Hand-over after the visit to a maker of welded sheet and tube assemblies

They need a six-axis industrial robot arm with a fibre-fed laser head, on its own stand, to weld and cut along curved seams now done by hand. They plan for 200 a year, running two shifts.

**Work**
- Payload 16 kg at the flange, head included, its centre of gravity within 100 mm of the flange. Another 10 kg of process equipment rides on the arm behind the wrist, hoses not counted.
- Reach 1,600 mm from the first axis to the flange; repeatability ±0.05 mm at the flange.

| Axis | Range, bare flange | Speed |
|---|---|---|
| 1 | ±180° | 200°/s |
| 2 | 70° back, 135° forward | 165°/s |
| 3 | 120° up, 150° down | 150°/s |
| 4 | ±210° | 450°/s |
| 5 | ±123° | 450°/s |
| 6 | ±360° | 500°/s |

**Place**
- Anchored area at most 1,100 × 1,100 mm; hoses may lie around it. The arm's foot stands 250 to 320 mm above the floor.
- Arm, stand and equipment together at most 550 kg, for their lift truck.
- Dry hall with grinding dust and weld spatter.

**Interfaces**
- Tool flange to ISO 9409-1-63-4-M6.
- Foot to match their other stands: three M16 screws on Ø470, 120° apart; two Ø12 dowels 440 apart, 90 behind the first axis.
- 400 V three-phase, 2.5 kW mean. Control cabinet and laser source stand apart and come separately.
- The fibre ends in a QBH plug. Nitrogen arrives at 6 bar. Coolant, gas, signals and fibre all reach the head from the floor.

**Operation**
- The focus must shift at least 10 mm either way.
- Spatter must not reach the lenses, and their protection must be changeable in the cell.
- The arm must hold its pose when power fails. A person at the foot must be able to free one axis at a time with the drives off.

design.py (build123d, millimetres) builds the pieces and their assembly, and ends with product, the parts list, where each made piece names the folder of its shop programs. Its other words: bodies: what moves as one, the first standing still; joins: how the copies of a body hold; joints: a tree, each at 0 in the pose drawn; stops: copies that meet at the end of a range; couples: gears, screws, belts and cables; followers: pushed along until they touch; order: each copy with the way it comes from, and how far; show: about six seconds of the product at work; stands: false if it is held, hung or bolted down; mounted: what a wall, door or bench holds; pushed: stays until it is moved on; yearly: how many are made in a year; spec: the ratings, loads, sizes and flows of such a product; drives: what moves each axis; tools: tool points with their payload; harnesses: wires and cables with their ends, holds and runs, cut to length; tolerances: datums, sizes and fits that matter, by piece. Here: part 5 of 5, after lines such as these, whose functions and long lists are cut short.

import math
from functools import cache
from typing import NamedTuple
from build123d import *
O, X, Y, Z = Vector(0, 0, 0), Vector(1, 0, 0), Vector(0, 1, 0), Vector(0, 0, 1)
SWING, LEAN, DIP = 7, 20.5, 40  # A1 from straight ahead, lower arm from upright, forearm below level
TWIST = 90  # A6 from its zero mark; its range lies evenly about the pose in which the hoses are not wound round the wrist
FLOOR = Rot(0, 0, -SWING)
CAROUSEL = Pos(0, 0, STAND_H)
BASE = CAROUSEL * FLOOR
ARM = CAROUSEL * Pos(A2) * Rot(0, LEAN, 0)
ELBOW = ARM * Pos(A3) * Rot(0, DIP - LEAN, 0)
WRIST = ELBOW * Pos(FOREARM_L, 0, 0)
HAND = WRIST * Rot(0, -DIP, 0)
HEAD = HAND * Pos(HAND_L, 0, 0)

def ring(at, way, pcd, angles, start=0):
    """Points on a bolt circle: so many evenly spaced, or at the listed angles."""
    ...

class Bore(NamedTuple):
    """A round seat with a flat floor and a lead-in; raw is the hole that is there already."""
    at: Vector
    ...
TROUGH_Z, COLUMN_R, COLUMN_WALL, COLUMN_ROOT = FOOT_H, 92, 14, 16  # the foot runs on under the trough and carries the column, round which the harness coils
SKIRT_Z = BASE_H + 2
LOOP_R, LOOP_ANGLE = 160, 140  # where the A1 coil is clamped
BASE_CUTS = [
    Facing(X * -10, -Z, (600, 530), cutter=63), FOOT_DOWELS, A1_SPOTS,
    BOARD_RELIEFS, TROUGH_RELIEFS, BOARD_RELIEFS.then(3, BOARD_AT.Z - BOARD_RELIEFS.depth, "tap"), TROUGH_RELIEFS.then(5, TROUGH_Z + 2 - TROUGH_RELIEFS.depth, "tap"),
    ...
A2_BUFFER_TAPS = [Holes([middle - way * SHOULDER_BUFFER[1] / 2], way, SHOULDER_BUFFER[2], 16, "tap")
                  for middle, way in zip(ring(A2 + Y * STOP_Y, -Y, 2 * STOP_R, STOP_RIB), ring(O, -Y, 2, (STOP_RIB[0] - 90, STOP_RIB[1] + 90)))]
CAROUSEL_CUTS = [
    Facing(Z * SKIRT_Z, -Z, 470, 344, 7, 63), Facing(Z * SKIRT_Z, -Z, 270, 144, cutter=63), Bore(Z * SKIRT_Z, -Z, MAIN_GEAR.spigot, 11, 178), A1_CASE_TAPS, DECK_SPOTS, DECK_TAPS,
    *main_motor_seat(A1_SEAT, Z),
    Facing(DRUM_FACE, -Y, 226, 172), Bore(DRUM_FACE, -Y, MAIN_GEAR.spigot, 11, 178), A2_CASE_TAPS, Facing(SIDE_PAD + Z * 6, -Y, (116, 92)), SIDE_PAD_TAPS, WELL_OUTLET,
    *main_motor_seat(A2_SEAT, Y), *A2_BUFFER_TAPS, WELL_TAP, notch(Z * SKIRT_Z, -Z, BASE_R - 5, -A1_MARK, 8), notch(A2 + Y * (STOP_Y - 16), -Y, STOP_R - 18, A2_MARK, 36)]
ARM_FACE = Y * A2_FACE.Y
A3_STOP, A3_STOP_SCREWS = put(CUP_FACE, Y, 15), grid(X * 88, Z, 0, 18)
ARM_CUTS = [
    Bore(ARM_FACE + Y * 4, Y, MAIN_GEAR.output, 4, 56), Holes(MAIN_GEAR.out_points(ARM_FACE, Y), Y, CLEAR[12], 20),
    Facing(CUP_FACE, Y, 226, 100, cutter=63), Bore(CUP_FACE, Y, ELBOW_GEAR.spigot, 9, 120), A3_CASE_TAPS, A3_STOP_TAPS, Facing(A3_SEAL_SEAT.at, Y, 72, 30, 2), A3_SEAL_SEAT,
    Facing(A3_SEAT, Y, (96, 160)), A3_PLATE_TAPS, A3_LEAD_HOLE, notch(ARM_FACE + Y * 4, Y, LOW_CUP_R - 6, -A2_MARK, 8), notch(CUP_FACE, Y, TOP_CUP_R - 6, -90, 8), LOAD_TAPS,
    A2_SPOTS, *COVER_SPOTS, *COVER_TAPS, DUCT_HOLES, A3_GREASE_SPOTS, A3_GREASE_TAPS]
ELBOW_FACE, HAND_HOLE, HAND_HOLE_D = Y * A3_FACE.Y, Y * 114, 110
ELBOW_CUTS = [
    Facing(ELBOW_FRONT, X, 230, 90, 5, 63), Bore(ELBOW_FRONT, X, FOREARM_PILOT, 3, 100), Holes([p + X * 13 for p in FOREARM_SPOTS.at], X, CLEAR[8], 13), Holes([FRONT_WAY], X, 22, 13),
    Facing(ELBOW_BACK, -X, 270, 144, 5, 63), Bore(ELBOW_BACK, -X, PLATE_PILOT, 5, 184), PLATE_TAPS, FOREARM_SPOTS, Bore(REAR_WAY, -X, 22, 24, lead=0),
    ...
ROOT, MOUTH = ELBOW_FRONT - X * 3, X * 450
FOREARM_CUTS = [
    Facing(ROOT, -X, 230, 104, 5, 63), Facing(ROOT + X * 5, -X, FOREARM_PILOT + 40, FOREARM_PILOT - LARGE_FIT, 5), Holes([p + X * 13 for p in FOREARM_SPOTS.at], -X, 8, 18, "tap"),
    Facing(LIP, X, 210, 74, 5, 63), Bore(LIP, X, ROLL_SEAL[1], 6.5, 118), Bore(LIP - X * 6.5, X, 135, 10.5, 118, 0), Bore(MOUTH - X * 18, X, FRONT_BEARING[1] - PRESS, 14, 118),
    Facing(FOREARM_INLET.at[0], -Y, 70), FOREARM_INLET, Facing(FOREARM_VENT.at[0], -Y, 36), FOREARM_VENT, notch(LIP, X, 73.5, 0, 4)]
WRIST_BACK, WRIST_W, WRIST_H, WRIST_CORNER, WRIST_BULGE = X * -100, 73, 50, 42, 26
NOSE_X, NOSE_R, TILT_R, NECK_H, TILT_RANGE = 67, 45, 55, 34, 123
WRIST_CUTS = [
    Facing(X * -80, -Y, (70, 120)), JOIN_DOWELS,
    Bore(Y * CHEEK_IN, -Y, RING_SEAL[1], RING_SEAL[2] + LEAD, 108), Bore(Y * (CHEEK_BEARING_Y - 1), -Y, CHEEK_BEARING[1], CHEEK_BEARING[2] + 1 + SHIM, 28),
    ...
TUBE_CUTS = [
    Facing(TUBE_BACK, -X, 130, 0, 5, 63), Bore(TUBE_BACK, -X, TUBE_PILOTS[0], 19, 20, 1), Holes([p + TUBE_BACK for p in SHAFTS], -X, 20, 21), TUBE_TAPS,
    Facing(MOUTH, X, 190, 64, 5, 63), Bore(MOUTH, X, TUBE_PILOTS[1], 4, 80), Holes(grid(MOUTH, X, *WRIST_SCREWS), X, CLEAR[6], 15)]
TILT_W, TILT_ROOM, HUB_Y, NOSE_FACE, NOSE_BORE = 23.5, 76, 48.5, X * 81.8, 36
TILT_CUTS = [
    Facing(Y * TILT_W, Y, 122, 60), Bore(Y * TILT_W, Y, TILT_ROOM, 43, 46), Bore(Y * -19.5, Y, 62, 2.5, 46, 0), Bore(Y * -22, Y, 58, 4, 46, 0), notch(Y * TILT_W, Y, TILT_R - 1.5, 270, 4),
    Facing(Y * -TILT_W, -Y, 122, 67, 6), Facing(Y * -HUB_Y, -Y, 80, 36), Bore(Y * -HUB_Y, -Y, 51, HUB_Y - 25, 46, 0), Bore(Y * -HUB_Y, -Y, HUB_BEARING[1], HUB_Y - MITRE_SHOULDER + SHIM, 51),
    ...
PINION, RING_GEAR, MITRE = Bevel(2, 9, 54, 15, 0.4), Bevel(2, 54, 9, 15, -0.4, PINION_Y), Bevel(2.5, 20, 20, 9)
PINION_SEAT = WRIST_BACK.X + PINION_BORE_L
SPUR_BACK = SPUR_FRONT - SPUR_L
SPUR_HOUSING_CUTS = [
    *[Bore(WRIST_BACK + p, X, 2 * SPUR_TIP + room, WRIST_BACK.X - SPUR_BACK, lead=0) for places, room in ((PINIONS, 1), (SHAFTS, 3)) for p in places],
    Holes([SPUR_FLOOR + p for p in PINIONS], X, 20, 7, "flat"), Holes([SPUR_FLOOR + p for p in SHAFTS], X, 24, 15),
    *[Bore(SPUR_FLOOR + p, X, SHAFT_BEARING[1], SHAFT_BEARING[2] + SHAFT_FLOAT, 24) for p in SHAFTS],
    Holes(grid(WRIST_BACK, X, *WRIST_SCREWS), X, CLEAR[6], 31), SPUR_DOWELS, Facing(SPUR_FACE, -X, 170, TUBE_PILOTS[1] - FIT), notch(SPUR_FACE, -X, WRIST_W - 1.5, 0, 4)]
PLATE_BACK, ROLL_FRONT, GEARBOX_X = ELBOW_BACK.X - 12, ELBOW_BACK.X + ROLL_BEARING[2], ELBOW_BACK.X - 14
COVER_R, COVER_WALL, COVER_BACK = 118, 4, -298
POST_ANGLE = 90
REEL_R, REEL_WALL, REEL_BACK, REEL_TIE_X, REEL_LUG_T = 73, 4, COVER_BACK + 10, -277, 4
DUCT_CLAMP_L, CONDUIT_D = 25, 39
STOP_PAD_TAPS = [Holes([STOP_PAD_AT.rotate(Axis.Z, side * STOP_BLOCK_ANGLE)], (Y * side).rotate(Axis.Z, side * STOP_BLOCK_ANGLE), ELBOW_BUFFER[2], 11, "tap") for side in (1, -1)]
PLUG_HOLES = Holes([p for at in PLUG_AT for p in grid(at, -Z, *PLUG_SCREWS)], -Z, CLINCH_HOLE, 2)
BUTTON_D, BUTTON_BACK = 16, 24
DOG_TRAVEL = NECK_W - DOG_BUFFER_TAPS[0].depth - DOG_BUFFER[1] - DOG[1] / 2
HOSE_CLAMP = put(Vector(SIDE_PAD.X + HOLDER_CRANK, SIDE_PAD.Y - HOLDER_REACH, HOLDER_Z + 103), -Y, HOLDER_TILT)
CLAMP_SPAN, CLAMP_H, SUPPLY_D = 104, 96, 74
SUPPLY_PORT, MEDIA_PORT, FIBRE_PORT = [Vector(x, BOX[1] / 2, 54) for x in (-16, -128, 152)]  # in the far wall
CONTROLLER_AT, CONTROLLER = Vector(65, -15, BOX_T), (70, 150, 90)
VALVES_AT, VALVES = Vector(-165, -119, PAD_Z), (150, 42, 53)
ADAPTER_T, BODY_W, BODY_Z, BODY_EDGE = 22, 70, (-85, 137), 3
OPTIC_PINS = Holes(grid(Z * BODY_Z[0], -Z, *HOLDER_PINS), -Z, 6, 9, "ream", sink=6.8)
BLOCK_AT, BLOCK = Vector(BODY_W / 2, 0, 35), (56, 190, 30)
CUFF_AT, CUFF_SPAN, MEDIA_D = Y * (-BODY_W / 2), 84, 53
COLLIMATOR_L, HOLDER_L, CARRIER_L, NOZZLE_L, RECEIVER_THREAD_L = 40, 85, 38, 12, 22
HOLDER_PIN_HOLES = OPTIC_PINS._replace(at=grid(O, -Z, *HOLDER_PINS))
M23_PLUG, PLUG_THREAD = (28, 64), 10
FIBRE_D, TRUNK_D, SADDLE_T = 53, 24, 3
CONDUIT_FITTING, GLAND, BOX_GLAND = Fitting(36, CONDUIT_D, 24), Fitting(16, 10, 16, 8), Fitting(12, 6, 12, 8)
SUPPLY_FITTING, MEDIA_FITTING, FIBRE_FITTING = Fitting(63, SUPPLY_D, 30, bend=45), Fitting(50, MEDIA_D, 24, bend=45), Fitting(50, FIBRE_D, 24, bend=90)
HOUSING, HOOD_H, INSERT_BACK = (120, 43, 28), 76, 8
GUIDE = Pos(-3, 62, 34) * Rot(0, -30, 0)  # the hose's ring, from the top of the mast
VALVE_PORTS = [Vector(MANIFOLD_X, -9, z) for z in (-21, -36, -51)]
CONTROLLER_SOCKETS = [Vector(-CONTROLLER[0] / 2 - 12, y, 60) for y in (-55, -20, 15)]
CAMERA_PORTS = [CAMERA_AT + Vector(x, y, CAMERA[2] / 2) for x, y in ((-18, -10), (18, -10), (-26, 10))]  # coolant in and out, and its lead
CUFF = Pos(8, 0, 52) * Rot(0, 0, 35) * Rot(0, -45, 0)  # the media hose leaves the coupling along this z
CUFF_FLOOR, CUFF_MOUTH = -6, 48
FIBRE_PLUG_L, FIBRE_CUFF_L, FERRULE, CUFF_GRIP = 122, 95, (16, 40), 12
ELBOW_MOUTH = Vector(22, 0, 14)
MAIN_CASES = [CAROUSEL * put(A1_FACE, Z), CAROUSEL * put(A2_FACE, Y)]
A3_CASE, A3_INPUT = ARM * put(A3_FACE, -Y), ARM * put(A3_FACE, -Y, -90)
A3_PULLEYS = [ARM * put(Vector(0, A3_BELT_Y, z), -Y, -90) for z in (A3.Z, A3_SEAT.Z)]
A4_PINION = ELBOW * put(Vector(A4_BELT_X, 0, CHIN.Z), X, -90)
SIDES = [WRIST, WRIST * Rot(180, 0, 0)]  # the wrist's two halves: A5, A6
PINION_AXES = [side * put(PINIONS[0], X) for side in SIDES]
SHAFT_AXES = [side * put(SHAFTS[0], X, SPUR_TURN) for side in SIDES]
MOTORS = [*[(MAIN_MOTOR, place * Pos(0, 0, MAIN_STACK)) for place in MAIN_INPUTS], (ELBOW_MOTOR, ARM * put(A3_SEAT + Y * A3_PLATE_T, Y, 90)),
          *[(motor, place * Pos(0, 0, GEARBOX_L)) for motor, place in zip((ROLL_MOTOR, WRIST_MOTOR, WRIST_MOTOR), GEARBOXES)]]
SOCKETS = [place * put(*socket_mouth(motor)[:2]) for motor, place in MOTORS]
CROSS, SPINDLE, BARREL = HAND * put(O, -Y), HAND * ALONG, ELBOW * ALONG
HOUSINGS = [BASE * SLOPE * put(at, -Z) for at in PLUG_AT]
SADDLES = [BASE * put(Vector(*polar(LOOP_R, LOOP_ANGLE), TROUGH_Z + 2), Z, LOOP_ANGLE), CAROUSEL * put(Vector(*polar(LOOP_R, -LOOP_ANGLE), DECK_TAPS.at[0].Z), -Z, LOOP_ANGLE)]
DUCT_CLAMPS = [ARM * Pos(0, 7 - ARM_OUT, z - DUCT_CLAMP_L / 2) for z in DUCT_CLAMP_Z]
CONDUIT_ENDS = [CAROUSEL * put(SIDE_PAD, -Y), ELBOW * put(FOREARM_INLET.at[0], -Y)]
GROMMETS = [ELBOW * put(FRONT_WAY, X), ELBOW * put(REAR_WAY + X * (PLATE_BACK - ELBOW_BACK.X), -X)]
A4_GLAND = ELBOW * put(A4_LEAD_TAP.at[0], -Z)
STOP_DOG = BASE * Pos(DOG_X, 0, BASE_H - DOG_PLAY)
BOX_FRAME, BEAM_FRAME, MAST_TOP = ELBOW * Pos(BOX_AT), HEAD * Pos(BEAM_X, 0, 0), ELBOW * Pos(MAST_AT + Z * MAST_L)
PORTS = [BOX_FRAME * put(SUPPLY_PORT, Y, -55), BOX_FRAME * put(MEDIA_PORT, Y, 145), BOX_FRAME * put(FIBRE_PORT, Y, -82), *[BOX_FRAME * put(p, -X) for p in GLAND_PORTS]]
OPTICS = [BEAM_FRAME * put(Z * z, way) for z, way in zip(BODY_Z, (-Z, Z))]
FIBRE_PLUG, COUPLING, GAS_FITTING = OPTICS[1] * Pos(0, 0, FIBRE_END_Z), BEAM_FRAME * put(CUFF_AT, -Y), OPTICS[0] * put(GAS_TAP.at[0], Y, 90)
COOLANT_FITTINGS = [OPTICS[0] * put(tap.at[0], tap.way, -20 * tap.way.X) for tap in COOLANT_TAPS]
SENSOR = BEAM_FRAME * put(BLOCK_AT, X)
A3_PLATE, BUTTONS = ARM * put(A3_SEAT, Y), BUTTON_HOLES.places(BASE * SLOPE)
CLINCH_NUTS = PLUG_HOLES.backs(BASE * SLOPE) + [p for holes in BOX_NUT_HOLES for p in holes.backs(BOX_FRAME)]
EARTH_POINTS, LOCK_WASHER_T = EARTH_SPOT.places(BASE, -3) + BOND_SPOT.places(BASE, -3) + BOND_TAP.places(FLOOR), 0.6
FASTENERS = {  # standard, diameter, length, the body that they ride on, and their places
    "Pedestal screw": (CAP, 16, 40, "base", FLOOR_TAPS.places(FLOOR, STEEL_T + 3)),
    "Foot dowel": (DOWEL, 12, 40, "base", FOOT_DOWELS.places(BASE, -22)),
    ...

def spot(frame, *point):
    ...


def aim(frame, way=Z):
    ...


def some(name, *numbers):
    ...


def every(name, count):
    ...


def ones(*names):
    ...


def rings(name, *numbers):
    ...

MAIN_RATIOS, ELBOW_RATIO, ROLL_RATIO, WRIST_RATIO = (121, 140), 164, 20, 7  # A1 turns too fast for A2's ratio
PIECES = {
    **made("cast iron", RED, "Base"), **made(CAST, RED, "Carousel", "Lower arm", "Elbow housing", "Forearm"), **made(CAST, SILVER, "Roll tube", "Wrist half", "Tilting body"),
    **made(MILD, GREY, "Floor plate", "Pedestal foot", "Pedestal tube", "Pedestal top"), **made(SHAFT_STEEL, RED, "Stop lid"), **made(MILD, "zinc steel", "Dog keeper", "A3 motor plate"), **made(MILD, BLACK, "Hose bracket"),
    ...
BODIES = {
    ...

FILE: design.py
    "flange": [*ones("Tool flange", "Flange sleeve", "Flange bearing inner ring", "Needle bearing inner ring", "Flange shim", "Flange key", "Mitre washer", "Head adapter", "Head body", "Collimator", "Nozzle holder",
                     "Nozzle carrier", "Nozzle", "Fibre plug", "Fibre receiver", "Focus nut", "Fibre cuff", "Camera", "Seam sensor", "Media coupling", "Focusing lens", "Collimating lens", "Beam splitter", "Lens ring", "Slide drawer",
                     "Cover slide", "Gas fitting"), "Mitre gear-2", *every("Lens O-ring", 3), *every("Coolant fitting", 2), *every("Knurled screw", 3)]}
for name, (_, _, _, body, places) in FASTENERS.items():
    BODIES[body] += every(name, len(places))


def hinge(name, on, moves, frame, way, limits=None, drawn=0):
    return {"name": name, "type": "hinge", "on": on, "moves": moves, "at": spot(frame), "axis": aim(frame, way), **({"range": [end - drawn for end in limits]} if limits else {})}


def spindle(name, on, frame, way=Z):
    return hinge(name, on, name, frame, way)


# The ranges are the bare arm's. Upright, the head meets the forearm when A5 lifts it past 95 degrees; turned aside by A6, it goes on to 110. The cell's collision check sees to that.
JOINTS = [
    hinge("A1", "base", "carousel", MAIN_CASES[0], Z, (-180, 180), SWING), hinge("A2", "carousel", "lower arm", MAIN_CASES[1], Z, (-70, 135), LEAN),
    hinge("A3", "lower arm", "elbow", A3_CASE, -Z, (-120, 150), 90 + DIP - LEAN), hinge("A4", "elbow", "wrist", ELBOW, X, (-210, 210)),
    {**hinge("A5", "wrist", "hand", WRIST, Y, (-TILT_RANGE, TILT_RANGE), -DIP), "after": {"A6": -55}}, hinge("A6", "hand", "flange", HEAD, X, (-360, 360), TWIST),
    {"name": "stop dog", "type": "slide", "on": "base", "moves": "stop dog", "at": spot(STOP_DOG), "axis": aim(BASE, Y), "range": [-DOG_TRAVEL, DOG_TRAVEL]},
    spindle("A1 rotor", "carousel", MOTORS[0][1]), spindle("A2 rotor", "carousel", MOTORS[1][1]),
    spindle("A3 input", "lower arm", A3_PULLEYS[0], -Z), spindle("A3 rotor", "lower arm", A3_PULLEYS[1], -Z),
    spindle("A4 pinion", "elbow", A4_PINION), spindle("A4 rotor", "elbow", MOTORS[3][1], -Z), spindle("cross shaft", "wrist", WRIST, Y),
    *[joint for k in (0, 1) for joint in (spindle(f"A{k + 5} pinion", "wrist", PINION_AXES[k] * Pos(0, 0, PINION_SEAT)), spindle(f"A{k + 5} shaft", "wrist", SHAFT_AXES[k] * Pos(0, 0, SPUR_BACK)),
                                          spindle(f"A{k + 5} rotor", "wrist", MOTORS[k + 4][1], -Z))]]


def couple(follows, drive, ratio, *between, **more):
    return {"follows": follows, "drive": drive, "between": list(between), **({"ratio": ratio} if ratio else {}), **more}


COUPLES = [
    *[couple(f"A{n} rotor", f"A{n}", ratio, f"A{n} reducer input-1", f"A{n} reducer output-1", unit=True) for n, ratio in ((1, -MAIN_RATIOS[0]), (2, MAIN_RATIOS[1]))],
    couple("A3 input", "A3", ELBOW_RATIO, "A3 reducer input-1", "A3 reducer output-1", unit=True), couple("A3 rotor", "A3 input", None, "A3 motor pulley-1", "A3 pulley-1", belt="A3 belt-1"),
    couple("A4 pinion", "A4", None, "A4 pulley-1", "Roll pulley-1", belt="A4 belt-1"), couple("A4 rotor", "A4 pinion", ROLL_RATIO, "A4 gearbox input-1", "A4 gearbox output-1", unit=True),
    couple("cross shaft", "A6", 1, "Mitre gear-1", "Mitre gear-2"),
    *[link for n, drive, sign in ((1, "A5", -1), (2, "cross shaft", 1)) for link in (
        couple(f"A{n + 4} pinion", drive, sign * RING_GEAR.teeth / PINION.teeth, f"Bevel pinion-{n}", f"Ring gear-{n}"),
        couple(f"A{n + 4} shaft", f"A{n + 4} pinion", -1, f"Spur gear-{n + 2}", f"Spur gear-{n}"),
        couple(f"A{n + 4} rotor", f"A{n + 4} shaft", WRIST_RATIO, f"Wrist gearbox input-{n}", f"Wrist gearbox output-{n}", unit=True))]]

DRIVES = [{"joint": joint, "by": [f"{motor}-{n}", f"{motor} rotor-{n}"], "rated": rated, "peak": peak, "speed": speed, "brake": True, **more} for joint, motor, n, rated, peak, speed, more in (
    ("A1", "Main motor", 1, 820, 1900, 200, {}), ("A2", "Main motor", 2, 950, 2200, 165, {}), ("A3", "A3 motor", 1, 320, 800, 150, {}),
    ("A4", "A4 motor", 1, 50, 100, 450, {}), ("A5", "Wrist motor", 1, 50, 110, 450, {}), ("A6", "Wrist motor", 2, 25, 55, 500, {"with": "A5"}))]

# Seals, dowels and clinch nuts are drawn as they sit, without their oversize; the rubber grommets are pushed in by hand
JOINS = [
    ["Pedestal tube-1", "Pedestal foot-1", "weld"], ["Pedestal top-1", "Pedestal tube-1", "weld"], ["Sign-1", "Lower arm-1", "glue"], ["Skirt seal-1", "Base-1", "glue"],
    *[[copy, "Duct spout-1", "press"] for copy in every("Spout insert", 4)], ["Fibre cuff-1", "Fibre plug-1", "clamp"], *[[f"Wrist gearbox output-{n}", f"Drive shaft-{n}", "clamp"] for n in (1, 2)],
    *[[copy, "Connection box-1" if k < len(PLUG_HOLES.at) else "Equipment box-1", "press"] for k, copy in enumerate(every("Clinch nut", len(CLINCH_NUTS)))],
    *[[piece, host, "press"] for piece, host in (
        ("Grommet-1", "Elbow housing-1"), ("Grommet-2", "Bearing plate-1"), *[(f"Bearing 30202 inner ring-{n}", f"Bevel pinion-{(n + 1) // 2}") for n in (1, 2, 3, 4)],
        ("Input seal-3", "Lower arm-1"), ("Roll seal-1", "Forearm-1"), ("Flange seal-1", "Clamp ring-1"), ("Front bearing outer ring-1", "Forearm-1"), ("Spur gear-3", "Drive shaft-1"), ("Spur gear-4", "Drive shaft-2"),
        ("Output cap-1", "A1 reducer output-1"), ("Output cap-2", "A2 reducer output-1"), ("Output cap-3", "A3 reducer output-1"),
        *[(piece, "Tool flange-1") for piece in (*ones("Tool dowel", "Flange bearing inner ring", "Needle bearing inner ring"), "Mitre gear-2")],
        *[(piece, "Tilting body-1") for piece in ones("Flange bearing outer ring", "Needle bearing outer ring", "Hub seal")],
        *[(piece, "Cross shaft-1") for piece in (*ones("Bearing 6901 inner ring", "Mitre gear", "A6 hub"), "Bearing 7004 inner ring-2")],
        ("Bearing 6901 outer ring-1", "A5 hub-1"), ("Bearing 7004 inner ring-1", "A5 hub-1"), ("Bearing 71907 inner ring-1", "Mitre gear-1"))],
    *[[f"{piece}-{n}", host, "press"] for n in (1, 2) for piece, host in (
        ("Foot dowel", "Pedestal top-1"), ("Input seal", "Carousel-1"), ("Cheek seal", f"Wrist half-{n}"), ("Cheek cap", f"Wrist half-{n}"), ("Spur gear", f"Bevel pinion-{n}"),
        ("Bearing 6002 inner ring", f"Drive shaft-{n}"), ("Spur housing dowel", "Spur housing-1"), ("Cheek dowel", "Wrist half-1"), ("Head dowel", "Head adapter-1"), ("Nozzle holder dowel", "Head body-1"))]]


# ---------------------------------------------------------------- order of assembly
def step(what, frame, way, travel):
    return {"put": [what] if isinstance(what, str) else what, "from": aim(frame, way), "travel": travel}


def led(what, frame, *moves):
    """Moves from the piece's place outward."""
    return {"put": [what], "path": [[round(v * move.length, 3) for v in aim(frame, move)] for move in moves]}


def driven(*names, travel=0):
    """One step for the fasteners of a name that point the same way."""
    steps = {}
    for name in names:
        _, _, length, _, places = FASTENERS[name]
        for n, place in enumerate(places, 1):
            steps.setdefault((name, *aim(place)), step([], place, Z, travel or length + 1))["put"].append(f"{name}-{n}")
    return list(steps.values())


def sealed(numbers, frame, way, travel):
    """The rings of some grease ports, then their plugs."""
    return [step(some(name, *numbers), frame, way, travel) for name in ("Plug ring", "Screw plug")]


def group(name, first, *steps):
    return {"group": name, "steps": [{"put": [first] if isinstance(first, str) else first}, *steps]}


def reducer(name, n):
    return [f"{name} reducer {part}-{n}" for part in ("case", "output", "input")]


def motor_parts(name, n):
    return [f"{name}-{n}", f"{name} rotor-{n}"]


def gearbox(name, n):
    return [f"{name}{part}-{n}" for part in ("", " input", " output")]


# Each endless belt is threaded slack into its casting; its pulleys, except the large one of A4, are pushed into the loop afterwards, and the motor's plate is drawn back to tighten it.
# The arm's harness is coiled into the open base before the carousel closes it, and is led on through each link as that is put on; its plugs go on last.
ORDER = [
    {"put": ["Floor plate-1"]},
    group("pedestal", "Pedestal foot-1", step("Pedestal tube-1", BASE, Z, 30), step("Pedestal top-1", BASE, Z, 30)), step("@pedestal", BASE, Z, 50),
    step(every("Pedestal washer", 8), BASE, Z, 20), *driven("Pedestal screw", travel=300), *driven("Foot dowel"),
    *[group(f"A{k} reducer", reducer(f"A{k}", 1), {"put": [f"{name} O-ring-{n}"], "in_place": "opened"}, step(f"Output cap-{k}", case, -Z, 10))
      for k, name, n, case in ((1, "Main", 1, MAIN_CASES[0]), (2, "Main", 2, MAIN_CASES[1]), (3, "A3", 1, A3_CASE))],
    group("foot", "Base-1", step("Trough liner-1", BASE, Z, 200), step("Saddle clamp-1", BASE, Z, 200), *driven("Trough saddle screw"), step("Skirt seal-1", BASE, Z, 10)),
    group("turret", "Carousel-1", step("Saddle clamp-2", BASE, -Z, 70), *driven("Deck saddle screw"), step("@A1 reducer", BASE, -Z, 90), *driven("A1 case screw"),
          step("@foot", BASE, -Z, 60), *driven("A1 output screw")),
    step("@turret", BASE, Z, 60), *[led(f"Foot screw-{n}", BASE, Z * 50, way * 150) for n, way in enumerate(ring(O, Z, 2, 3), 1)],
    step(some("Board standoff", 1, 2, 3, 4), BASE, Z, 200), step("Brake board-1", BASE, Z, 200), step(every("Earth lock washer", 3), BASE, Z, 30), *driven("Board screw", "Earth screw"),
    step("@A2 reducer", CAROUSEL, -Y, 100), *driven("A2 case screw"),
    *[one for n, case in enumerate(MAIN_CASES, 1) for one in (step(f"Input seal-{n}", case, Z, 200), *sealed([2 * n - 1, 2 * n], case, Z, 200), step(motor_parts("Main motor", n), case, Z, 250),
                                                              step(f"Shoulder buffer-{n}", CAROUSEL, A2_BUFFER_TAPS[n - 1].way, 15))],
    *driven("Main motor screw"), step("Conduit fitting-1", CAROUSEL, -Y, 30),
    group("A3 drive", motor_parts("A3 motor", 1), step("A3 motor plate-1", ARM, -Y, 50), step(every("A3 motor washer", 4), ARM, Y, 140), *driven("A3 motor screw"),
          step("A3 motor pulley-1", ARM, -Y, 40), *driven("A3 motor set screw")),
    group("A3 stop", "A3 stop block-1", *[step(f"A3 stop pad-{n}", ARM * A3_STOP, taps.way, 10) for n, taps in enumerate(STOP_PAD_TAPS, 1)]),
    group("arm", "Lower arm-1", step("Input seal-3", ARM, Y, 60), *sealed([6, 7], ARM, -Y, 100), step("@A3 reducer", ARM, Y, 100), *driven("A3 case screw"),
          step("@A3 stop", ARM, Y, 30), *driven("A3 stop screw"), {"put": ["A3 belt-1"], "in_place": "threaded"}, step("@A3 drive", ARM, Y, 90), step(every("A3 plate washer", 4), ARM, Y, 140),
          step("A3 pulley-1", ARM, -Y, 100), led("A3 input set screw-1", ARM, Z * 20, Y * -100), *driven("A3 plate screw"), step("Elbow cover-1", ARM, -Y, 70)),
    step("@arm", ARM, -Y, 120), step(every("A2 output washer", 9), ARM, -Y, 110), *driven("A2 output screw"), step("Shoulder cover-1", ARM, -Y, 110), *driven("Cup cover screw"),
    group("spout", "Duct spout-1", step(every("Spout insert", 4), ARM, -Y, 10)),
    led("Duct clamp-1", ARM, Z * -115, Y * -70), led("@spout", ARM, Z * 80, Y * -70), *driven("Duct screw"), step("Sign-1", ARM, -Y, 10),
    step("Elbow housing-1", ELBOW, Y, 60), *driven("A3 output screw"), step("Grommet-1", ELBOW, X, 20), step("Forearm-1", ELBOW, X, 30), *driven("Forearm screw"),
    step(rings("Front bearing", 1), ELBOW, X, 40), step("Roll seal-1", ELBOW, X, 20), step(["Conduit fitting-2", "Screw plug-10"], ELBOW, -Y, 20), step("Cable gland-1", ELBOW, -Z, 20),
    group("roll bearing", "Bearing plate-1", step(rings("Roll bearing", 1), ELBOW, X, 20), *driven("Outer ring screw"), step("Roll pulley-1", ELBOW, X, 20), *driven("Roll pulley screw"),
          step("Belt flange-1", ELBOW, X, 10), *driven("Belt flange screw"), step("Tie post-1", ELBOW, -X, 15)),
    step("@roll bearing", ELBOW, -X, 100), *driven("Bearing plate screw"), step("Grommet-2", ELBOW, -X, 20),
    group("A4 drive", "A4 motor plate-1", step(gearbox("A4 gearbox", 1), ELBOW, -X, 50), *driven("A4 gearbox screw"), step("A4 pulley-1", ELBOW, X, 40), *driven("A4 set screw"),
          step(motor_parts("A4 motor", 1), ELBOW, -X, 30), *driven("A4 motor screw")),
    {"put": ["A4 belt-1"], "in_place": "threaded"}, step("@A4 drive", ELBOW, -X, 60), step(some("A4 plate washer", 1, 2, 3, 4), ELBOW, -X, 10), *driven("A4 plate screw"),
    group("tool flange", "Tool flange-1", *driven("Tool dowel")), group("adapter", "Head adapter-1", *driven("Head dowel")),
    group("clamp ring", "Clamp ring-1", step("Flange seal-1", HAND, X, 10)), group("A6 wheel", "A6 hub-1", step("Ring gear-2", HAND, -Y, 40), *driven("A6 ring screw")),
    group("cross shaft", "Cross shaft-1", step("Large key-1", CROSS, X, 10), step("Mitre gear-1", HAND, -Y, 60), step("Mitre shim-1", HAND, -Y, 50), step(rings("Bearing 71907", 1), HAND, -Y, 50)),
    group("hand", "Tilting body-1", step(rings("Needle bearing", 1), HAND, X, 50), step("Flange sleeve-1", HAND, X, 30), step(rings("Flange bearing", 1), HAND, X, 20), step("@clamp ring", HAND, X, 10),
          *driven("Clamp ring screw"), step("@tool flange", HAND, X, 80), led("Flange shim-1", HAND, X * -40, Y * 50), led("Flange key-1", HAND, Y * 4, X * -20, Y * 30),
          led("Mitre gear-2", HAND, X * -28, Y * 60), led("Mitre washer-1", HAND, X * -10, Y * 50), *driven("Flange end screw"), *sealed([5], HAND, -X, 15),
          step("@cross shaft", HAND, -Y, 110), step(rings("Bearing 6901", 1), HAND, Y, 10), step("A5 hub-1", HAND, Y, 40), step("Ring gear-1", HAND, Y, 50), *driven("Ring gear screw"),
          step("Hub seal-1", HAND, -Y, 40), step("Hub shim-1", HAND, -Y, 40), step("@A6 wheel", HAND, -Y, 60), step(rings("Bearing 7004", 2), HAND, -Y, 20), step(rings("Bearing 7004", 1), HAND, Y, 20)),
    *[one for n in (1, 2) for one in (
        group(f"cheek {n}", f"Wrist half-{n}", step(f"Cheek shim-{n}", SIDES[n - 1], -Y, 80), step(f"Cheek seal-{n}", SIDES[n - 1], -Y, 40), *sealed([n + 7], SIDES[n - 1], Y, 15)),
        group(f"pinion {n}", f"Bevel pinion-{n}", step(rings("Bearing 30202", 2 * n - 1), WRIST, -X, 70), step(f"Pinion sleeve-{n}", WRIST, -X, 60), step([f"Pinion spacer-{n}", f"Cone shim-{n}"], WRIST, -X, 60),
              step(rings("Bearing 30202", 2 * n), WRIST, -X, 40), step(f"Small key-{n}", PINION_AXES[n - 1], X, 10), step(f"Cup shim-{2 * n}", WRIST, -X, 30), step(f"Spur gear-{n}", WRIST, -X, 30),
              step(f"Spur washer-{n}", WRIST, -X, 10), *driven(f"A{n + 4} pinion end screw")),
        group(f"shaft {n}", f"Drive shaft-{n}", step(rings("Bearing 6002", n), WRIST, X, 40), step(some("Small key", 2 * n + 1, 2 * n + 2), SHAFT_AXES[n - 1], X, 5), step(f"Spur gear-{n + 2}", WRIST, X, 30)))],
    group("spur box", "Spur housing-1", *driven("Spur housing dowel"), step("@shaft 1", WRIST, X, 600), step("@shaft 2", WRIST, X, 600)),
    group("wrist", "@cheek 1", *driven("Cheek dowel"), step(some("Tilt buffer", 1, 2), WRIST, -Y, 30), step("@hand", WRIST, -Y, 100), step("@cheek 2", WRIST, -Y, 100), *driven("Cheek screw"),
          step("Cheek cap-1", WRIST, Y, 10), step("Cheek cap-2", WRIST, -Y, 10), step(some("Cup shim", 1, 3), WRIST, -X, 50), step("@pinion 1", WRIST, -X, 70), step("@pinion 2", WRIST, -X, 70), step("@spur box", WRIST, -X, 40),
          step("Roll tube-1", WRIST, -X, 580), *driven("Wrist screw")),
    step("@wrist", ELBOW, X, 600), *driven("Roll tube screw"),
    *[group(f"gearbox {n}", gearbox("Wrist gearbox", n), *driven(f"A{n + 4} collar screw")) for n in (1, 2)],  # tightened through the key holes, once the shafts are in
    group("wrist gearboxes", "Motor plate-1", *[step(f"@gearbox {n}", ELBOW, -X, 20) for n in (1, 2)], *driven("Wrist gearbox screw")),
    step("@wrist gearboxes", ELBOW, -X, 60), *driven("Motor plate screw"), step("Cable drum-1", ELBOW, -X, 80), step(every("Drum washer", 4), ELBOW, -X, 210), *driven("Cable drum screw", travel=210),
    *[step(motor_parts("Wrist motor", n), ELBOW, -X, 180) for n in (1, 2)], *driven("Wrist motor screw", travel=160),
    led("Motor plug-1", CAROUSEL, Z * -12, X * -200), led("Motor plug-2", CAROUSEL, Y * -12, X * -32, Y * 150), led("Motor plug-3", ARM, Y * -12, X * 30, Y * 140), led("Motor plug-4", ELBOW, X * 12, Y * -60),
    led("Dog buffer-1", BASE, Y * 20, Z * 80), led("Dog buffer-2", BASE, Y * -20, Z * 80),
    group("stop", "Stop lid-1", step("Slot strip-1", BASE, Z, 10), step("Stop dog-1", BASE, Z, 20), step("Dog keeper-1", BASE, -Z, 10), *driven("Dog screw")),
    led("@stop", BASE, Z * 22, X * -130), *driven("Stop lid screw"),
    group("socket plate", "Connection box-1", step(every("Clinch nut", len(PLUG_HOLES.at)), HOUSINGS[0], -Z, 10),
          step(every("Release button", len(BUTTONS)), HOUSINGS[0], Z, 30), step(every("Button nut", len(BUTTONS)), HOUSINGS[0], -Z, 30),
          *[step([f"Socket housing-{n}", f"Contact insert-{n}"], HOUSINGS[0], Z, 20) for n in (1, 2, 3)], *driven("Socket screw")),
    step("@socket plate", BASE, -X, 140), *driven("Connection box screw"), step(some("Plug hood", 1, 2, 3), HOUSINGS[0], Z, 30),
    step("Rear cover-1", ELBOW, -X, 230), *driven("Rear cover screw"), step("Hand hole cover-1", ELBOW, Y, 10), *driven("Hand hole screw"),
    step("Hose bracket-1", CAROUSEL, -Y, 50), *driven("Bracket screw"), step(ones("Hose clamp", "Hose clamp cover"), CAROUSEL, -Y, 20), *driven("Hose clamp screw"),
    step(every("Hose clamp nut", 2), CAROUSEL, Y, 15),
    group("shelf", "Shelf-1", step("Valve unit-1", ELBOW, -Z, 10), *driven("Valve screw")), step("@shelf", ELBOW, Z, 80),
    group("box", "Equipment box-1", step(some("Clinch nut", 13, 14), ELBOW, -X, 10), step(some("Clinch nut", 15, 16), ELBOW, X, 10),
          *[one for port, fitting, locknut in zip(PORTS, [*ones("Supply fitting", "Media fitting", "Fibre fitting"), *every("Box gland", 3)], ["Locknut M63-1", *every("Locknut M50", 2), *every("Locknut M12", 3)])
            for one in (step(fitting, port, Z, 20), step(locknut, port, -Z, 15))]),
    step("@box", ELBOW, Z, 30), *driven("Shelf screw"), step("Head controller-1", ELBOW, Z, 200), *driven("Controller screw"),
    group("mast", "Mast-1", step("Mast nut-1", ELBOW, -Z, 40), step("Hose guide-1", ELBOW, Z, 80)), step("@mast", ELBOW, Z, 30), step("Mast nut-2", ELBOW, -Z, 20),
    step("@adapter", HEAD, X, 20), *driven("Tool screw"),
    group("drawer", "Slide drawer-1", step("Cover slide-1", HEAD, -Z, 10), step("Lens O-ring-3", HEAD, -Z, 10)), group("receiver", "Fibre receiver-1", step("Focus nut-1", HEAD, -Z, 30)),
    group("head", "Head body-1", step("Focusing lens-1", HEAD, -Z, 15), step("Lens O-ring-1", HEAD, -Z, 10), step("Lens ring-1", HEAD, -Z, 10), *driven("Nozzle holder dowel"),
          step("Nozzle holder-1", HEAD, -Z, 10), *driven("Nozzle holder screw"), step("Nozzle carrier-1", HEAD, -Z, 20), step("Nozzle-1", HEAD, -Z, 20), step("@drawer", HEAD, Y, 100), *driven("Drawer screw"),
          step("Beam splitter-1", HEAD, Z, 45), step("Collimating lens-1", HEAD, Z, 15), step("Lens O-ring-2", HEAD, Z, 10), step("Collimator-1", HEAD, Z, 10), *driven("Collimator screw", "Splitter set screw"),
          step("@receiver", HEAD, Z, 20), step("Gas fitting-1", HEAD, -Y, 20), step("Coolant fitting-2", HEAD, -X, 20), step("Coolant fitting-1", HEAD, X, 20), step("Camera-1", HEAD, Y, 10)),
    step("@head", HEAD, X, 150), *driven("Head screw"), step("Seam sensor-1", HEAD, X, 10), *driven("Sensor screw"), step(every("Knurled screw", 3), HEAD, -Y, 12), step("Media coupling-1", HEAD, -Y, 10), *driven("Coupling screw"),
    step("Fibre plug-1", HEAD, Z, 45), step("Fibre cuff-1", HEAD, Z, 20), step("Box lid-1", ELBOW, Z, 70), *driven("Box lid screw")]

# ---------------------------------------------------------------- wiring
# All rails come from the control cabinet, through the three sockets on the base:
#   X1  24 V, 4 A: LIFT is switched by the cabinet's safety relay and lifts all six brakes (2.8 A); suppressor diodes let each coil run down against 37 V, so that the brakes close at once.
#       +24V passes fuse F1, the enable button and one release button to lift one brake by hand. SENSE tells the cabinet of any button that is down or stuck, and it then keeps the drives off.
#   X2  six servo amplifiers, 400 V three-phase: 6 A each to A1 and A2, 2.5 A to A3, 1.5 A each to A4, A5 and A6; peaks are up to three times that, but A2's is held to 2,200 N m. Each motor and the base have an earth wire of their own.
#   X3  six absolute encoders, 12 V 150 mA, each on one screened pair that carries its supply, its position and the winding's temperature (HIPERFACE DSL).
# The stop buttons act in the cabinet: the amplifiers brake the arm, then LIFT drops and their torque is taken off.
# Each motor has one hybrid plug, rated 630 V, and every wire in the arm is insulated for 600 V.
# The supply hose brings 24 V, 2 A to the head controller, which feeds the valves, the camera and the seam sensor; also coolant, the fibre, and the gas that a valve switches.
BRAKE_AMPS, MOTOR_AMPS, MOTOR_MM2 = (0.7, 0.7, 0.5, 0.3, 0.3, 0.3), (6, 6, 2.5, 1.5, 1.5, 1.5), (1.5, 1.5, 0.75, 0.5, 0.5, 0.5)
PHASES = {"U": "black", "V": "brown", "W": "grey", "PE": "green-yellow"}
ENCODER = {"DSL+": "white", "DSL-": "blue"}


def hold(by, frame, at=O, along=Z, how="by"):
    return {"at": spot(frame, at), "along": aim(frame, Vector(along)), **({how: by} if by else {})}


def end(on, by, frame, at=O, out=Z, **more):
    return {"by": by, "at": spot(frame, at), "out": aim(frame, Vector(out)), **({"on": on} if on else {}), **more}


def earth_lug(n, out):
    return end(f"Earth lock washer-{n}", "ring M5", EARTH_POINTS[n - 1], Z * LOCK_WASHER_T, out, row=[0, 0, 1])


def way(frame, *points):
    return [spot(frame, p) for p in points]


def rolling_loop(frame, r, start, leg_angle, z0, z1):
    """Two legs round z and the half circle between them."""
    bend = abs(z1 - z0) / 2
    path = [(start - leg_angle * k / 3, z0) for k in (1, 2)] + [(start - leg_angle - math.degrees(polar(bend, a)[1] / r), (z0 + z1) / 2 + polar((z0 - z1) / 2, a)[0]) for a in range(0, 181, 45)]
    return way(frame, *[(*polar(r, a), z) for a, z in path + [(a, z1) for a, _ in path[1::-1]]])


def coil(frame, r, start, finish, z0, z1):
    """A loose helix round z, which winds up and opens as the joint turns."""
    return way(frame, *[(*polar(r, start + (finish - start) * k / 30), z0 + (z1 - z0) * k / 30) for k in range(1, 30)])


def round_bend(port, fitting):
    """Outward along the middle of an angled fitting."""
    return [spot(port * fitting._replace(bend=angle).socket) for angle in (0, fitting.bend / 2, fitting.bend)]


def hose(colour, a, b, d=6):
    return {"kind": f"{colour} PU hose {d}x{d - 2}", "d": d, "from": a, "to": b}


def signal_cable(a, b, amps, colour="black"):
    cores = {"24V": "brown", "DATA+": "white", "0V": "blue", "DATA-": "black"}
    return {"kind": f"4x0.34 {colour} screened robot cable", "d": 6, "from": a, "to": b, "cores": [[net, str(n), str(n), core, amps if n % 2 else 0.02] for n, (net, core) in enumerate(cores.items(), 1)]}


TIES = BARREL * Rot(0, 0, POST_ANGLE)
INSERTS = [end(f"Socket housing-{n + 1}", f"heavy-duty {pins}", HOUSINGS[n], Z * -INSERT_BACK, -Z, drawn=f"Contact insert-{n + 1}", amps=amps, keyed="coding pins") for n, (pins, amps) in enumerate(((24, 16), (46, 16), (64, 10)))]
ELBOW_LOOP = [1200, *way(ARM, (0, -266, 330), (0, -265, 490), (0, -266, 525), (0, -293, 571), (5, -375, 640), (90, -480, 695), (220, -460, 660), (250, -335, 595), (210, -190, 570))]
ARM_HARNESS = {
    "name": "Arm", "after": "@A1 reducer",
    "ends": {"X2": INSERTS[1], "X3": INSERTS[2], "brakes": {"board": "Brake board-1", "ref": "J2"}, "earth": earth_lug(1, X),
             **{f"A{n}": end(motor, "M23 9", SOCKETS[n - 1], Z * (M23_PLUG[1] - PLUG_THREAD), drawn=f"Motor plug-{n}", fitted_in_place=True) for n, motor in enumerate(("Main motor-1", "Main motor-2", "A3 motor-1", "A4 motor-1"), 1)},
             **{f"A{n + 4}": end(f"Wrist motor-{n}", "M17 9", SOCKETS[n + 3], keyed="inserts turned to different keyways", fitted_in_place=True) for n in (1, 2)}},

    "holds": {"box": hold(None, BASE, (-188, 36, TROUGH_Z + 38), (0.7, 0.62, -0.35)),
              "trough": hold("Saddle clamp-1", SADDLES[0], Z * (TRUNK_D / 2 + SADDLE_T), -Y), "deck": hold("Saddle clamp-2", SADDLES[1], Z * (TRUNK_D / 2 + SADDLE_T), Y),
              "hump": hold(None, CAROUSEL, (-158, -14, 282), (0.55, 0.2, 0.8)),
              "well": hold("Conduit fitting-1", CONDUIT_ENDS[0] * CONDUIT_FITTING.grip), "forearm": hold("Conduit fitting-2", CONDUIT_ENDS[1] * CONDUIT_FITTING.grip, along=-Z),
              "duct": hold("Duct clamp-1", DUCT_CLAMPS[0], (0, CONDUIT_D / 2, DUCT_CLAMP_L / 2)),
              "front wall": hold("Grommet-1", GROMMETS[0], Z * -4, -Z), "rear wall": hold("Grommet-2", GROMMETS[1], Z * -4), "gland": hold("Cable gland-1", A4_GLAND * GLAND.grip),
              "post": hold("Tie post-1", TIES, (94, 0, PLATE_BACK - 38), -Y, "tie"), "drum": hold("Cable drum-1", TIES, (REEL_R + 15, 0, REEL_TIE_X), Y, "tie"),
              "motors": {"on": "Wrist motor-2", **hold("tape", BARREL, (-30, -4, REEL_TIE_X), (0.6, -0.8, 0))}, "shell": {"on": "Forearm-1", "after": "Forearm-1", **hold("tape", ELBOW, (165, -68, 0), -X)}},
    "runs": [["X2", 154, "box"], ["X3", 149, "box"], ["earth", 85, "box"], ["brakes", 105, *way(BASE, (-236, -10, TROUGH_Z + 54)), "box"], {"via": ["box", 105, "trough"], "cover": "ties"},
             {"via": ["trough", 2610, *coil(CAROUSEL, 149, LOOP_ANGLE - SWING, -LOOP_ANGLE - 720, TROUGH_Z + 17, 219), "deck"], "cover": "braid"},
             {"via": ["deck", 140, *way(CAROUSEL, (-150, -62, 224), (-164, -32, 248)), "hump"], "cover": "ties"},
             {"via": ["hump", 140, *way(CAROUSEL, (-125, -6, 312), (-88, 0, 328)), "A1"], "cover": "braid"},
             {"via": ["hump", 520, *way(CAROUSEL, (-125, 14, 314), (-80, 62, 312), (-10, 88, 305), (70, 66, 315), (130, 20, 345), (190, 12, 388)), "A2"], "cover": "braid"},
             {"via": ["hump", 280, *way(CAROUSEL, (-118, -30, 305), (-72, -66, 306), (-22, -82, 306), (6, -112, 306)), "well"], "cover": "braid"},
             {"via": ["well", 515, *way(CAROUSEL, (30, -215, 302), (80, -248, 300), (175, -262, 328), (260, -265, 405)), "duct", *ELBOW_LOOP, "forearm"], "cover": "conduit 29"},
             {"via": ["duct", 145, *way(ARM, (0, -258, 186), (0, -232, 205)), "A3"], "cover": "braid"},
             {"via": ["forearm", 105, "shell", 104, "front wall"], "cover": "braid"},
             {"via": ["front wall", 170, *way(ELBOW, (32, -66, -10), (32, -56, -55)), "gland", 200, *way(ELBOW, (24, -64, -172), (-15, -72, -178), (-70, -66, -162)), "A4"], "cover": "braid"},
             {"via": ["front wall", 170, *way(ELBOW, (20, -76, 22), (-35, -78, 50)), "rear wall", 115, "post",
                      640, *rolling_loop(BARREL, 94, POST_ANGLE, 116, PLATE_BACK - 38, REEL_TIE_X), "drum"], "cover": "braid"},
             {"via": ["drum", 130, *way(BARREL, (*polar(74, 125), REEL_TIE_X)), "motors"], "cover": "braid"}, ["motors", 110, "A5"], ["motors", 77, "A6"]],
    "wires": [wire for n in range(6) for wire in (
        *[[phase if phase == "PE" else f"A{n + 1} {phase}", f"X2.{4 * n + k}", f"A{n + 1}.{k}", f"{MOTOR_MM2[n]} mm2 {colour} flex 600 V", MOTOR_AMPS[n] * (k < 4)] for k, (phase, colour) in enumerate(PHASES.items(), 1)],
        [f"BRAKE{n + 1}", f"brakes.{n + 1}", f"A{n + 1}.5", "0.34 mm2 red flex 600 V", BRAKE_AMPS[n]], ["GND", f"brakes.{n + 7}", f"A{n + 1}.6", "0.34 mm2 blue flex 600 V", BRAKE_AMPS[n]])]
    + [["PE", "X2.PE", "earth.1", "2.5 mm2 green-yellow flex 600 V"]],
    # Each screen ends on pin 9 of its plug, and on the third pin of its group in X3.
    "cables": [{"kind": "2x0.25 screened robot cable 600 V", "d": 4.7, "from": "X3", "to": f"A{n + 1}",
                "cores": [[f"A{n + 1} {core}", str(3 * n + k), str(6 + k), colour, 0.15] for k, (core, colour) in enumerate(ENCODER.items(), 1)]} for n in range(6)]}
BRAKE_SUPPLY = {
    "name": "Brake supply", "after": "Motor plug-4", "ends": {"X1": INSERTS[0], "board": {"board": "Brake board-1", "ref": "J1"}}, "runs": [["X1", 133, *way(BASE, (-260, -85, TROUGH_Z + 64)), "board"]],
    "wires": [[net, f"X1.{n}", f"board.{n}", f"0.75 mm2 {colour}", 0.01 if net == "SENSE" else sum(BRAKE_AMPS)]
              for n, (net, colour) in enumerate((("+24V", "red"), ("LIFT", "orange"), ("GND", "blue"), ("SENSE", "white")), 1)]}
BRAKE_RELEASE = {
    "name": "Brake release", "after": "Motor plug-4",
    "ends": {"board": {"board": "Brake board-1", "ref": "J3"}, **{f"S{n}": end(f"Release button-{n}", "lead", place, Z * -BUTTON_BACK, -Z) for n, place in enumerate(BUTTONS, 1)}},
    "holds": {"fork": hold(None, BASE, (-268, -100, 66), (-0.7, -0.7, 0.1))},
    "runs": [{"via": ["board", 105, *way(BASE, (-250, -40, TROUGH_Z + 56), (-238, -68, TROUGH_Z + 52)), "fork"], "cover": "ties"}, *[["fork", length, f"S{n}"] for n, length in enumerate((60, 60, 70, 70, 70, 80, 80), 1)]],
    "wires": [[net, f"board.{n + 7 * k}", f"S{n}.{k + 1}", "0.25 mm2 red", 0.7] for n in range(1, 8) for k, net in enumerate((f"BRAKE{n}" if n < 7 else "SERVICE", "ARMED"))]}
BONDING = {"name": "Bonding", "ends": {"base": earth_lug(2, (-1, -0.3, 0)), "floor": earth_lug(3, (0.1, 1, 0))},
           "runs": [["base", 420, *way(FLOOR, (-225, -200, 290), (-285, -200, 170), (-318, -222, 50)), "floor"]], "wires": [["PE", "base.1", "floor.1", "6 mm2 green-yellow flex"]]}

VALVE_ENDS = [end("Valve unit-1", by, ELBOW, VALVES_AT + port, -X) for by, port in zip(("fitting", "fitting", "lead"), VALVE_PORTS)]
# The valves' lines are tied to the back of the rear cover, so that their loops stand inboard of the A3 motor when the arm folds back.
VALVE_TIES = [{"on": "Rear cover-1", **hold("tape", ELBOW, (COVER_BACK - 5, y, z), (0, -1, 0))} for y, z in ((-68, 82), (-64, 66), (-60, 50))]
VALVE_LOOPS = [[175, *way(ELBOW, (-315, -32, 158), (-326, -28, 110))], [260, *way(ELBOW, (-335, -6, 155), (-358, 0, 100), (-325, -18, 66))], [355, *way(ELBOW, (-345, 20, 148), (-388, 25, 78), (-348, 0, 42))]]
VALVE_TAILS = [[length, *way(ELBOW, (-290, -116, z))] for length, z in ((93, 93), (99, 78), (106, 63))]
# Each corrugated hose is gripped at both ends of its free length, and is long enough for the whole range of every axis that it crosses.
# The supply hose comes out of a floor duct and lies in a loop, which A1 draws round the pedestal
FLOOR_LOOP = [2380, [-390, -840, 100], [-430, -1100, 150], [-310, -1320, 150], [-80, -1390, 130], [130, -1290, 120], [250, -1060, 150], [250, -800, 230], [210, -610, 380], [130, -490, 580]]
# From its clamp on the carousel it arches round the back of the box and enters its far wall near A3, which thus twists it more than it bends it.
SUPPLY_ARCH = [2450, [5, -385, 1015], [-20, -130, 1190], [105, 110, 1345], [180, 320, 1595], [240, 615, 1695], [395, 720, 1630], [655, 520, 1525]]
# The media hose leaves the far wall in a spare loop, which A4 and A6 draw in as they wind it round the wrist
MEDIA_LOOP = [2600, [420, 310, 1550], [290, 630, 1535], [315, 785, 1415], [430, 820, 1265], [560, 710, 1170], [645, 515, 1165], [680, 330, 1215], [705, 145, 1260], [715, -35, 1250], [720, -220, 1130], [805, -300, 970], [950, -250, 870]]
FIBRE_RISE = [390, [850, 280, 1580]]
# The fibre's hose has its spare length in the crown of its arch
FIBRE_ARCH = [3400, [1060, 245, 2210], [1135, 105, 2650], [955, -275, 2850], [730, -530, 2525], [715, -370, 2075], [920, -105, 1730]]
BOX_GLANDS = [hold(f"Box gland-{n}", port * BOX_GLAND.grip) for n, port in enumerate(PORTS[3:], 1)]
CONTROLLER_ENDS = [end("Head controller-1", "M12 4", BOX_FRAME, CONTROLLER_AT + p, -X, keyed=f"{code}-coded", fitted_in_place=True) for p, code in zip(CONTROLLER_SOCKETS, "ABD")]
PROCESS_HARNESS = {
    "name": "Process", "after": "Fibre plug-1",
    "ends": {"source": end(None, "open", Pos(), (-280, -680, 40), (-0.8, -1, 0.9)), "controller in": CONTROLLER_ENDS[1], "controller out": CONTROLLER_ENDS[2], "gas in": VALVE_ENDS[0], "gas out": VALVE_ENDS[1],
             "coupling": end("Media coupling-1", "mould", COUPLING * CUFF, Z * CUFF_FLOOR), "fibre": end("Fibre plug-1", "mould", FIBRE_PLUG, Z * FIBRE_PLUG_L)},
    "holds": {"clamp": hold("Hose clamp-1", CAROUSEL * HOSE_CLAMP, Z * (CLAMP_H / 2), Y), "supply": hold("Supply fitting-1", PORTS[0] * SUPPLY_FITTING.grip, along=-Z),
              "media": hold("Media fitting-1", PORTS[1] * MEDIA_FITTING.grip), "light": hold("Fibre fitting-1", PORTS[2] * FIBRE_FITTING.grip), "gland 1": BOX_GLANDS[0], "gland 2": BOX_GLANDS[1], "tie 1": VALVE_TIES[0], "tie 2": VALVE_TIES[1],
              "inlet": hold(None, BOX_FRAME, SUPPLY_PORT - Y * 35, -Y), "outlet": hold(None, BOX_FRAME, MEDIA_PORT - Y * 35, Y), "ring": hold("Hose guide-1", MAST_TOP * GUIDE),
              "fibre cuff": hold("Fibre cuff-1", FIBRE_PLUG, Z * (FIBRE_PLUG_L + FIBRE_CUFF_L - CUFF_GRIP - 10), -Z),
              "media cuff": hold("Media coupling-1", COUPLING * CUFF, Z * (CUFF_MOUTH - 10), -Z)},
    "runs": [{"via": ["source", *FLOOR_LOOP, "clamp", *SUPPLY_ARCH, "supply"], "cover": "conduit 56"},
             ["supply", 117, *round_bend(PORTS[0], SUPPLY_FITTING)[::-1], "inlet", 185, *way(BOX_FRAME, (-72, 34, 54)), "outlet", 111, *round_bend(PORTS[1], MEDIA_FITTING), "media"],
             ["inlet", 330, *way(BOX_FRAME, (-40, 45, 105), (-100, 10, 130), (-115, -25, 90)), "controller in"], ["controller out", 155, "outlet"],
             ["inlet", 335, *way(BOX_FRAME, (-22, 30, 32), (-58, -48, 22), (-125, -100, 30)), "gland 1"], ["outlet", 240, *way(BOX_FRAME, (-128, 10, 50), (-140, -60, 50)), "gland 2"],
             *[[f"gland {n + 1}", *VALVE_LOOPS[n], f"tie {n + 1}", *VALVE_TAILS[n], port] for n, port in enumerate(("gas in", "gas out"))],
             {"via": ["media", *MEDIA_LOOP, "media cuff"], "cover": "conduit 40"}, ["media cuff", 45, "coupling"],
             ["inlet", 480, *way(BOX_FRAME, (-8, 45, 85), (25, 10, 112), (70, 0, 118), (120, 20, 108), (150, 75, 68)), *round_bend(PORTS[2], FIBRE_FITTING), "light"],
             {"via": ["light", *FIBRE_RISE, "ring", *FIBRE_ARCH, "fibre cuff"], "cover": "conduit 40"}, ["fibre cuff", 73, "fibre"]],
    "cables": [{"kind": "laser fibre", "d": 5, "from": "source", "to": "fibre"}, hose("red", "source", "coupling"), hose("red", "coupling", "source"),
               hose("blue", "source", "gas in"), hose("blue", "gas out", "coupling"), signal_cable("source", "controller in", 2), signal_cable("controller out", "coupling", 0.4)]}
VALVE_LEAD = {"name": "Valves", "after": "Fibre plug-1", "ends": {"controller": CONTROLLER_ENDS[0], "valves": VALVE_ENDS[2]}, "holds": {"gland": BOX_GLANDS[2], "tie": VALVE_TIES[2]},
              "runs": [["controller", 190, "gland"], ["gland", *VALVE_LOOPS[2], "tie", *VALVE_TAILS[2], "valves"]], "cables": [signal_cable("controller", "valves", 0.4, "blue")]}


def jumper(name, a, b, length, points, cable):
    """A short line on the head."""
    return {"name": name, "ends": {"a": a, "b": b}, "runs": [["a", length, *way(BEAM_FRAME, *points), "b"]], "cables": [cable]}


def outlet(by, x, y, side=1):
    """On the top of the media coupling, or (-1) on its underside."""
    return end("Media coupling-1", by, BEAM_FRAME, CUFF_AT + Vector(x, y, side * (CUFF_SPAN / 2 + 6)), Z * side)


def holder_port(fitting, place):
    return end("Nozzle holder-1", "fitting", place, ELBOW_MOUTH, X, drawn=fitting)


# One coolant circuit runs through the nozzle holder, the other through the fibre's plug and the camera.
PLUG_ENDS = [end("Fibre plug-1", "fitting", FIBRE_PLUG, out * 13 + Z * z, out) for out, z in ((-Y, 50), (-X, 56))]
CAMERA_ENDS = [end("Camera-1", by, BEAM_FRAME, port) for by, port in zip(("fitting", "fitting", "M8 4"), CAMERA_PORTS)]
HARNESSES = [
    ARM_HARNESS, BRAKE_SUPPLY, BRAKE_RELEASE, BONDING, PROCESS_HARNESS, VALVE_LEAD,
    jumper("Gas", outlet("fitting", 0, -43, -1), holder_port("Gas fitting-1", GAS_FITTING), 52, [], hose("black", "a", "b")),
    *[jumper(f"Holder coolant {name}", outlet("fitting", 20 * s, -38, -1), holder_port(f"Coolant fitting-{n}", COOLANT_FITTINGS[n - 1]), 105, [(28 * s, -78, -78), (56 * s, -70, -92)], hose("black", "a", "b"))
      for name, n, s in (("in", 1, 1), ("out", 2, -1))],
    jumper("Coolant in", outlet("fitting", 4, -30), PLUG_ENDS[0], 245, [(3, -66, 140), (1, -62, 222)], hose("red", "a", "b")),
    jumper("Coolant on", PLUG_ENDS[1], CAMERA_ENDS[0], 300, [(-60, 8, 262), (-106, 50, 248), (-121, 90, 185)], hose("red", "a", "b")),
    jumper("Coolant out", CAMERA_ENDS[1], outlet("fitting", -21, -16), 470, [(-92, 92, 180), (-90, 48, 246), (-62, -8, 240), (-40, -42, 170)], hose("red", "a", "b")),
    jumper("Camera lead", outlet("M8 4", -12, -30), CAMERA_ENDS[2], 530, [(-20, -60, 180), (-48, -32, 275), (-95, 30, 305), (-132, 98, 240)], signal_cable("a", "b", 0.15, "white")),
    jumper("Sensor lead", outlet("M8 4", 20, -20), end("Seam sensor-1", "M8 4", SENSOR, (-16, BLOCK[1] / 2 - 20, 19), Y), 160, [(26, -56, 140), (40, -42, 172)], signal_cable("a", "b", 0.25))]

SHOW = [
    {"move": {"A1": 22, "A2": 8, "A3": -14, "A4": -20, "A5": 8, "A6": 30}, "seconds": 1.2},
    {"move": {"A1": 0, "A2": 22, "A3": -34, "A4": 0, "A5": 30, "A6": 0}, "seconds": 1.2},
    {"move": {"A1": -22, "A2": 8, "A3": -14, "A4": 20, "A5": 8, "A6": -30}, "seconds": 1.2},
    {"move": {"A1": -95, "A2": -15, "A3": -10, "A4": 0, "A5": 25, "A6": 0}, "seconds": 1.2},
    {"move": {"A1": 90}, "seconds": 1.8},
    {"move": {"A1": 0, "A2": 0, "A3": 0, "A5": 0}, "seconds": 1.4}]


def seats(datum, features):
    """A machined piece: its datum face, and a band on every bore that has a lead-in: H7, or JS where it is drawn tight."""
    bores = [{"at": spot(Pos(bore.at - bore.way * bore.depth / 2)), "d": bore.d, "size": "H7" if bore.d % 1 == 0 else "JS6" if bore.d < 100 else "JS7", "position": 0.1}
             for bore in features if isinstance(bore, Bore) and bore.lead]
    return {"general": "ISO 2768-mK", "datums": [spot(Pos(datum))], "features": bores}


def pinned(datum, holes):
    """A piece that two dowels centre on the beam: its datum face, and close positions for their holes."""
    pins = [{"at": spot(Pos(at - holes.way * holes.depth / 2)), "d": holes.d, "size": "H7", "position": 0.02} for at in holes.at]
    return {"general": "ISO 2768-mK", "datums": [spot(Pos(datum))], "features": pins}


TOLERANCES = {
    "Base": seats(X * 150, BASE_CUTS), "Carousel": seats(Vector(0, 110, SKIRT_Z), CAROUSEL_CUTS), "Lower arm": seats(ARM_FACE + Z * 45, ARM_CUTS), "Elbow housing": seats(ELBOW_FACE + Z * 30, ELBOW_CUTS),
    "Forearm": seats(ROOT + Y * 86, FOREARM_CUTS), "Roll tube": seats(MOUTH + Z * 55, TUBE_CUTS), "Spur housing": seats(WRIST_BACK + Z * 45, SPUR_HOUSING_CUTS),
    "Wrist half": seats(X * -90, WRIST_CUTS), "Tilting body": seats(Vector(-46, TILT_W), TILT_CUTS),
    "Head body": pinned(Vector(21, 0, BODY_Z[0]), OPTIC_PINS), "Nozzle holder": pinned(X * 21, HOLDER_PIN_HOLES),
    "together": [["Pedestal top", "Base"], ["Head adapter", "Head body"]]}

product = {
    "name": "Six-axis industrial robot arm with laser head",
    "yearly": 200,
    "pieces": PIECES, "bodies": BODIES, "joins": JOINS, "joints": JOINTS, "couples": COUPLES, "drives": DRIVES,
    "followers": [{"joint": "stop dog", "between": ["Stop dog-1", "Carousel-1"], "pushed": True}],
    # A1 ends through the dog. A2, A3 and A5 are stopped by software some degrees before their buffers, A4 and A6 by software alone.
    "stops": [{"joint": "stop dog", "at": sign * DOG_TRAVEL, "between": ["Dog keeper-1", f"Dog buffer-{n}"]} for n, sign in ((1, -1), (2, 1))],
    "tools": [{"on": "Tool flange-1", "at": spot(HEAD), "payload_kg": 16}],
    "harnesses": HARNESSES, "order": ORDER, "show": SHOW, "tolerances": TOLERANCES,
    "stands": False, "mounted": ["Floor plate-1"],
    "spec": {"grams": (220 + 225 + 20) * 1000, "volts": 400, "watts": 2500, "mates": [["Tool flange-1", "PCD 63"], ["Base-1", "PCD 470"]],
             # The gas is shut off inside the valve unit; this is its last stretch
             "flows": [{"of": "nitrogen", "bar": 6, "in": spot(GAS_FITTING, ELBOW_MOUTH - X * 2), "out": spot(OPTICS[0], Z * (HOLDER_L + CARRIER_L + NOZZLE_L - 2)), "bore": 4}]}}
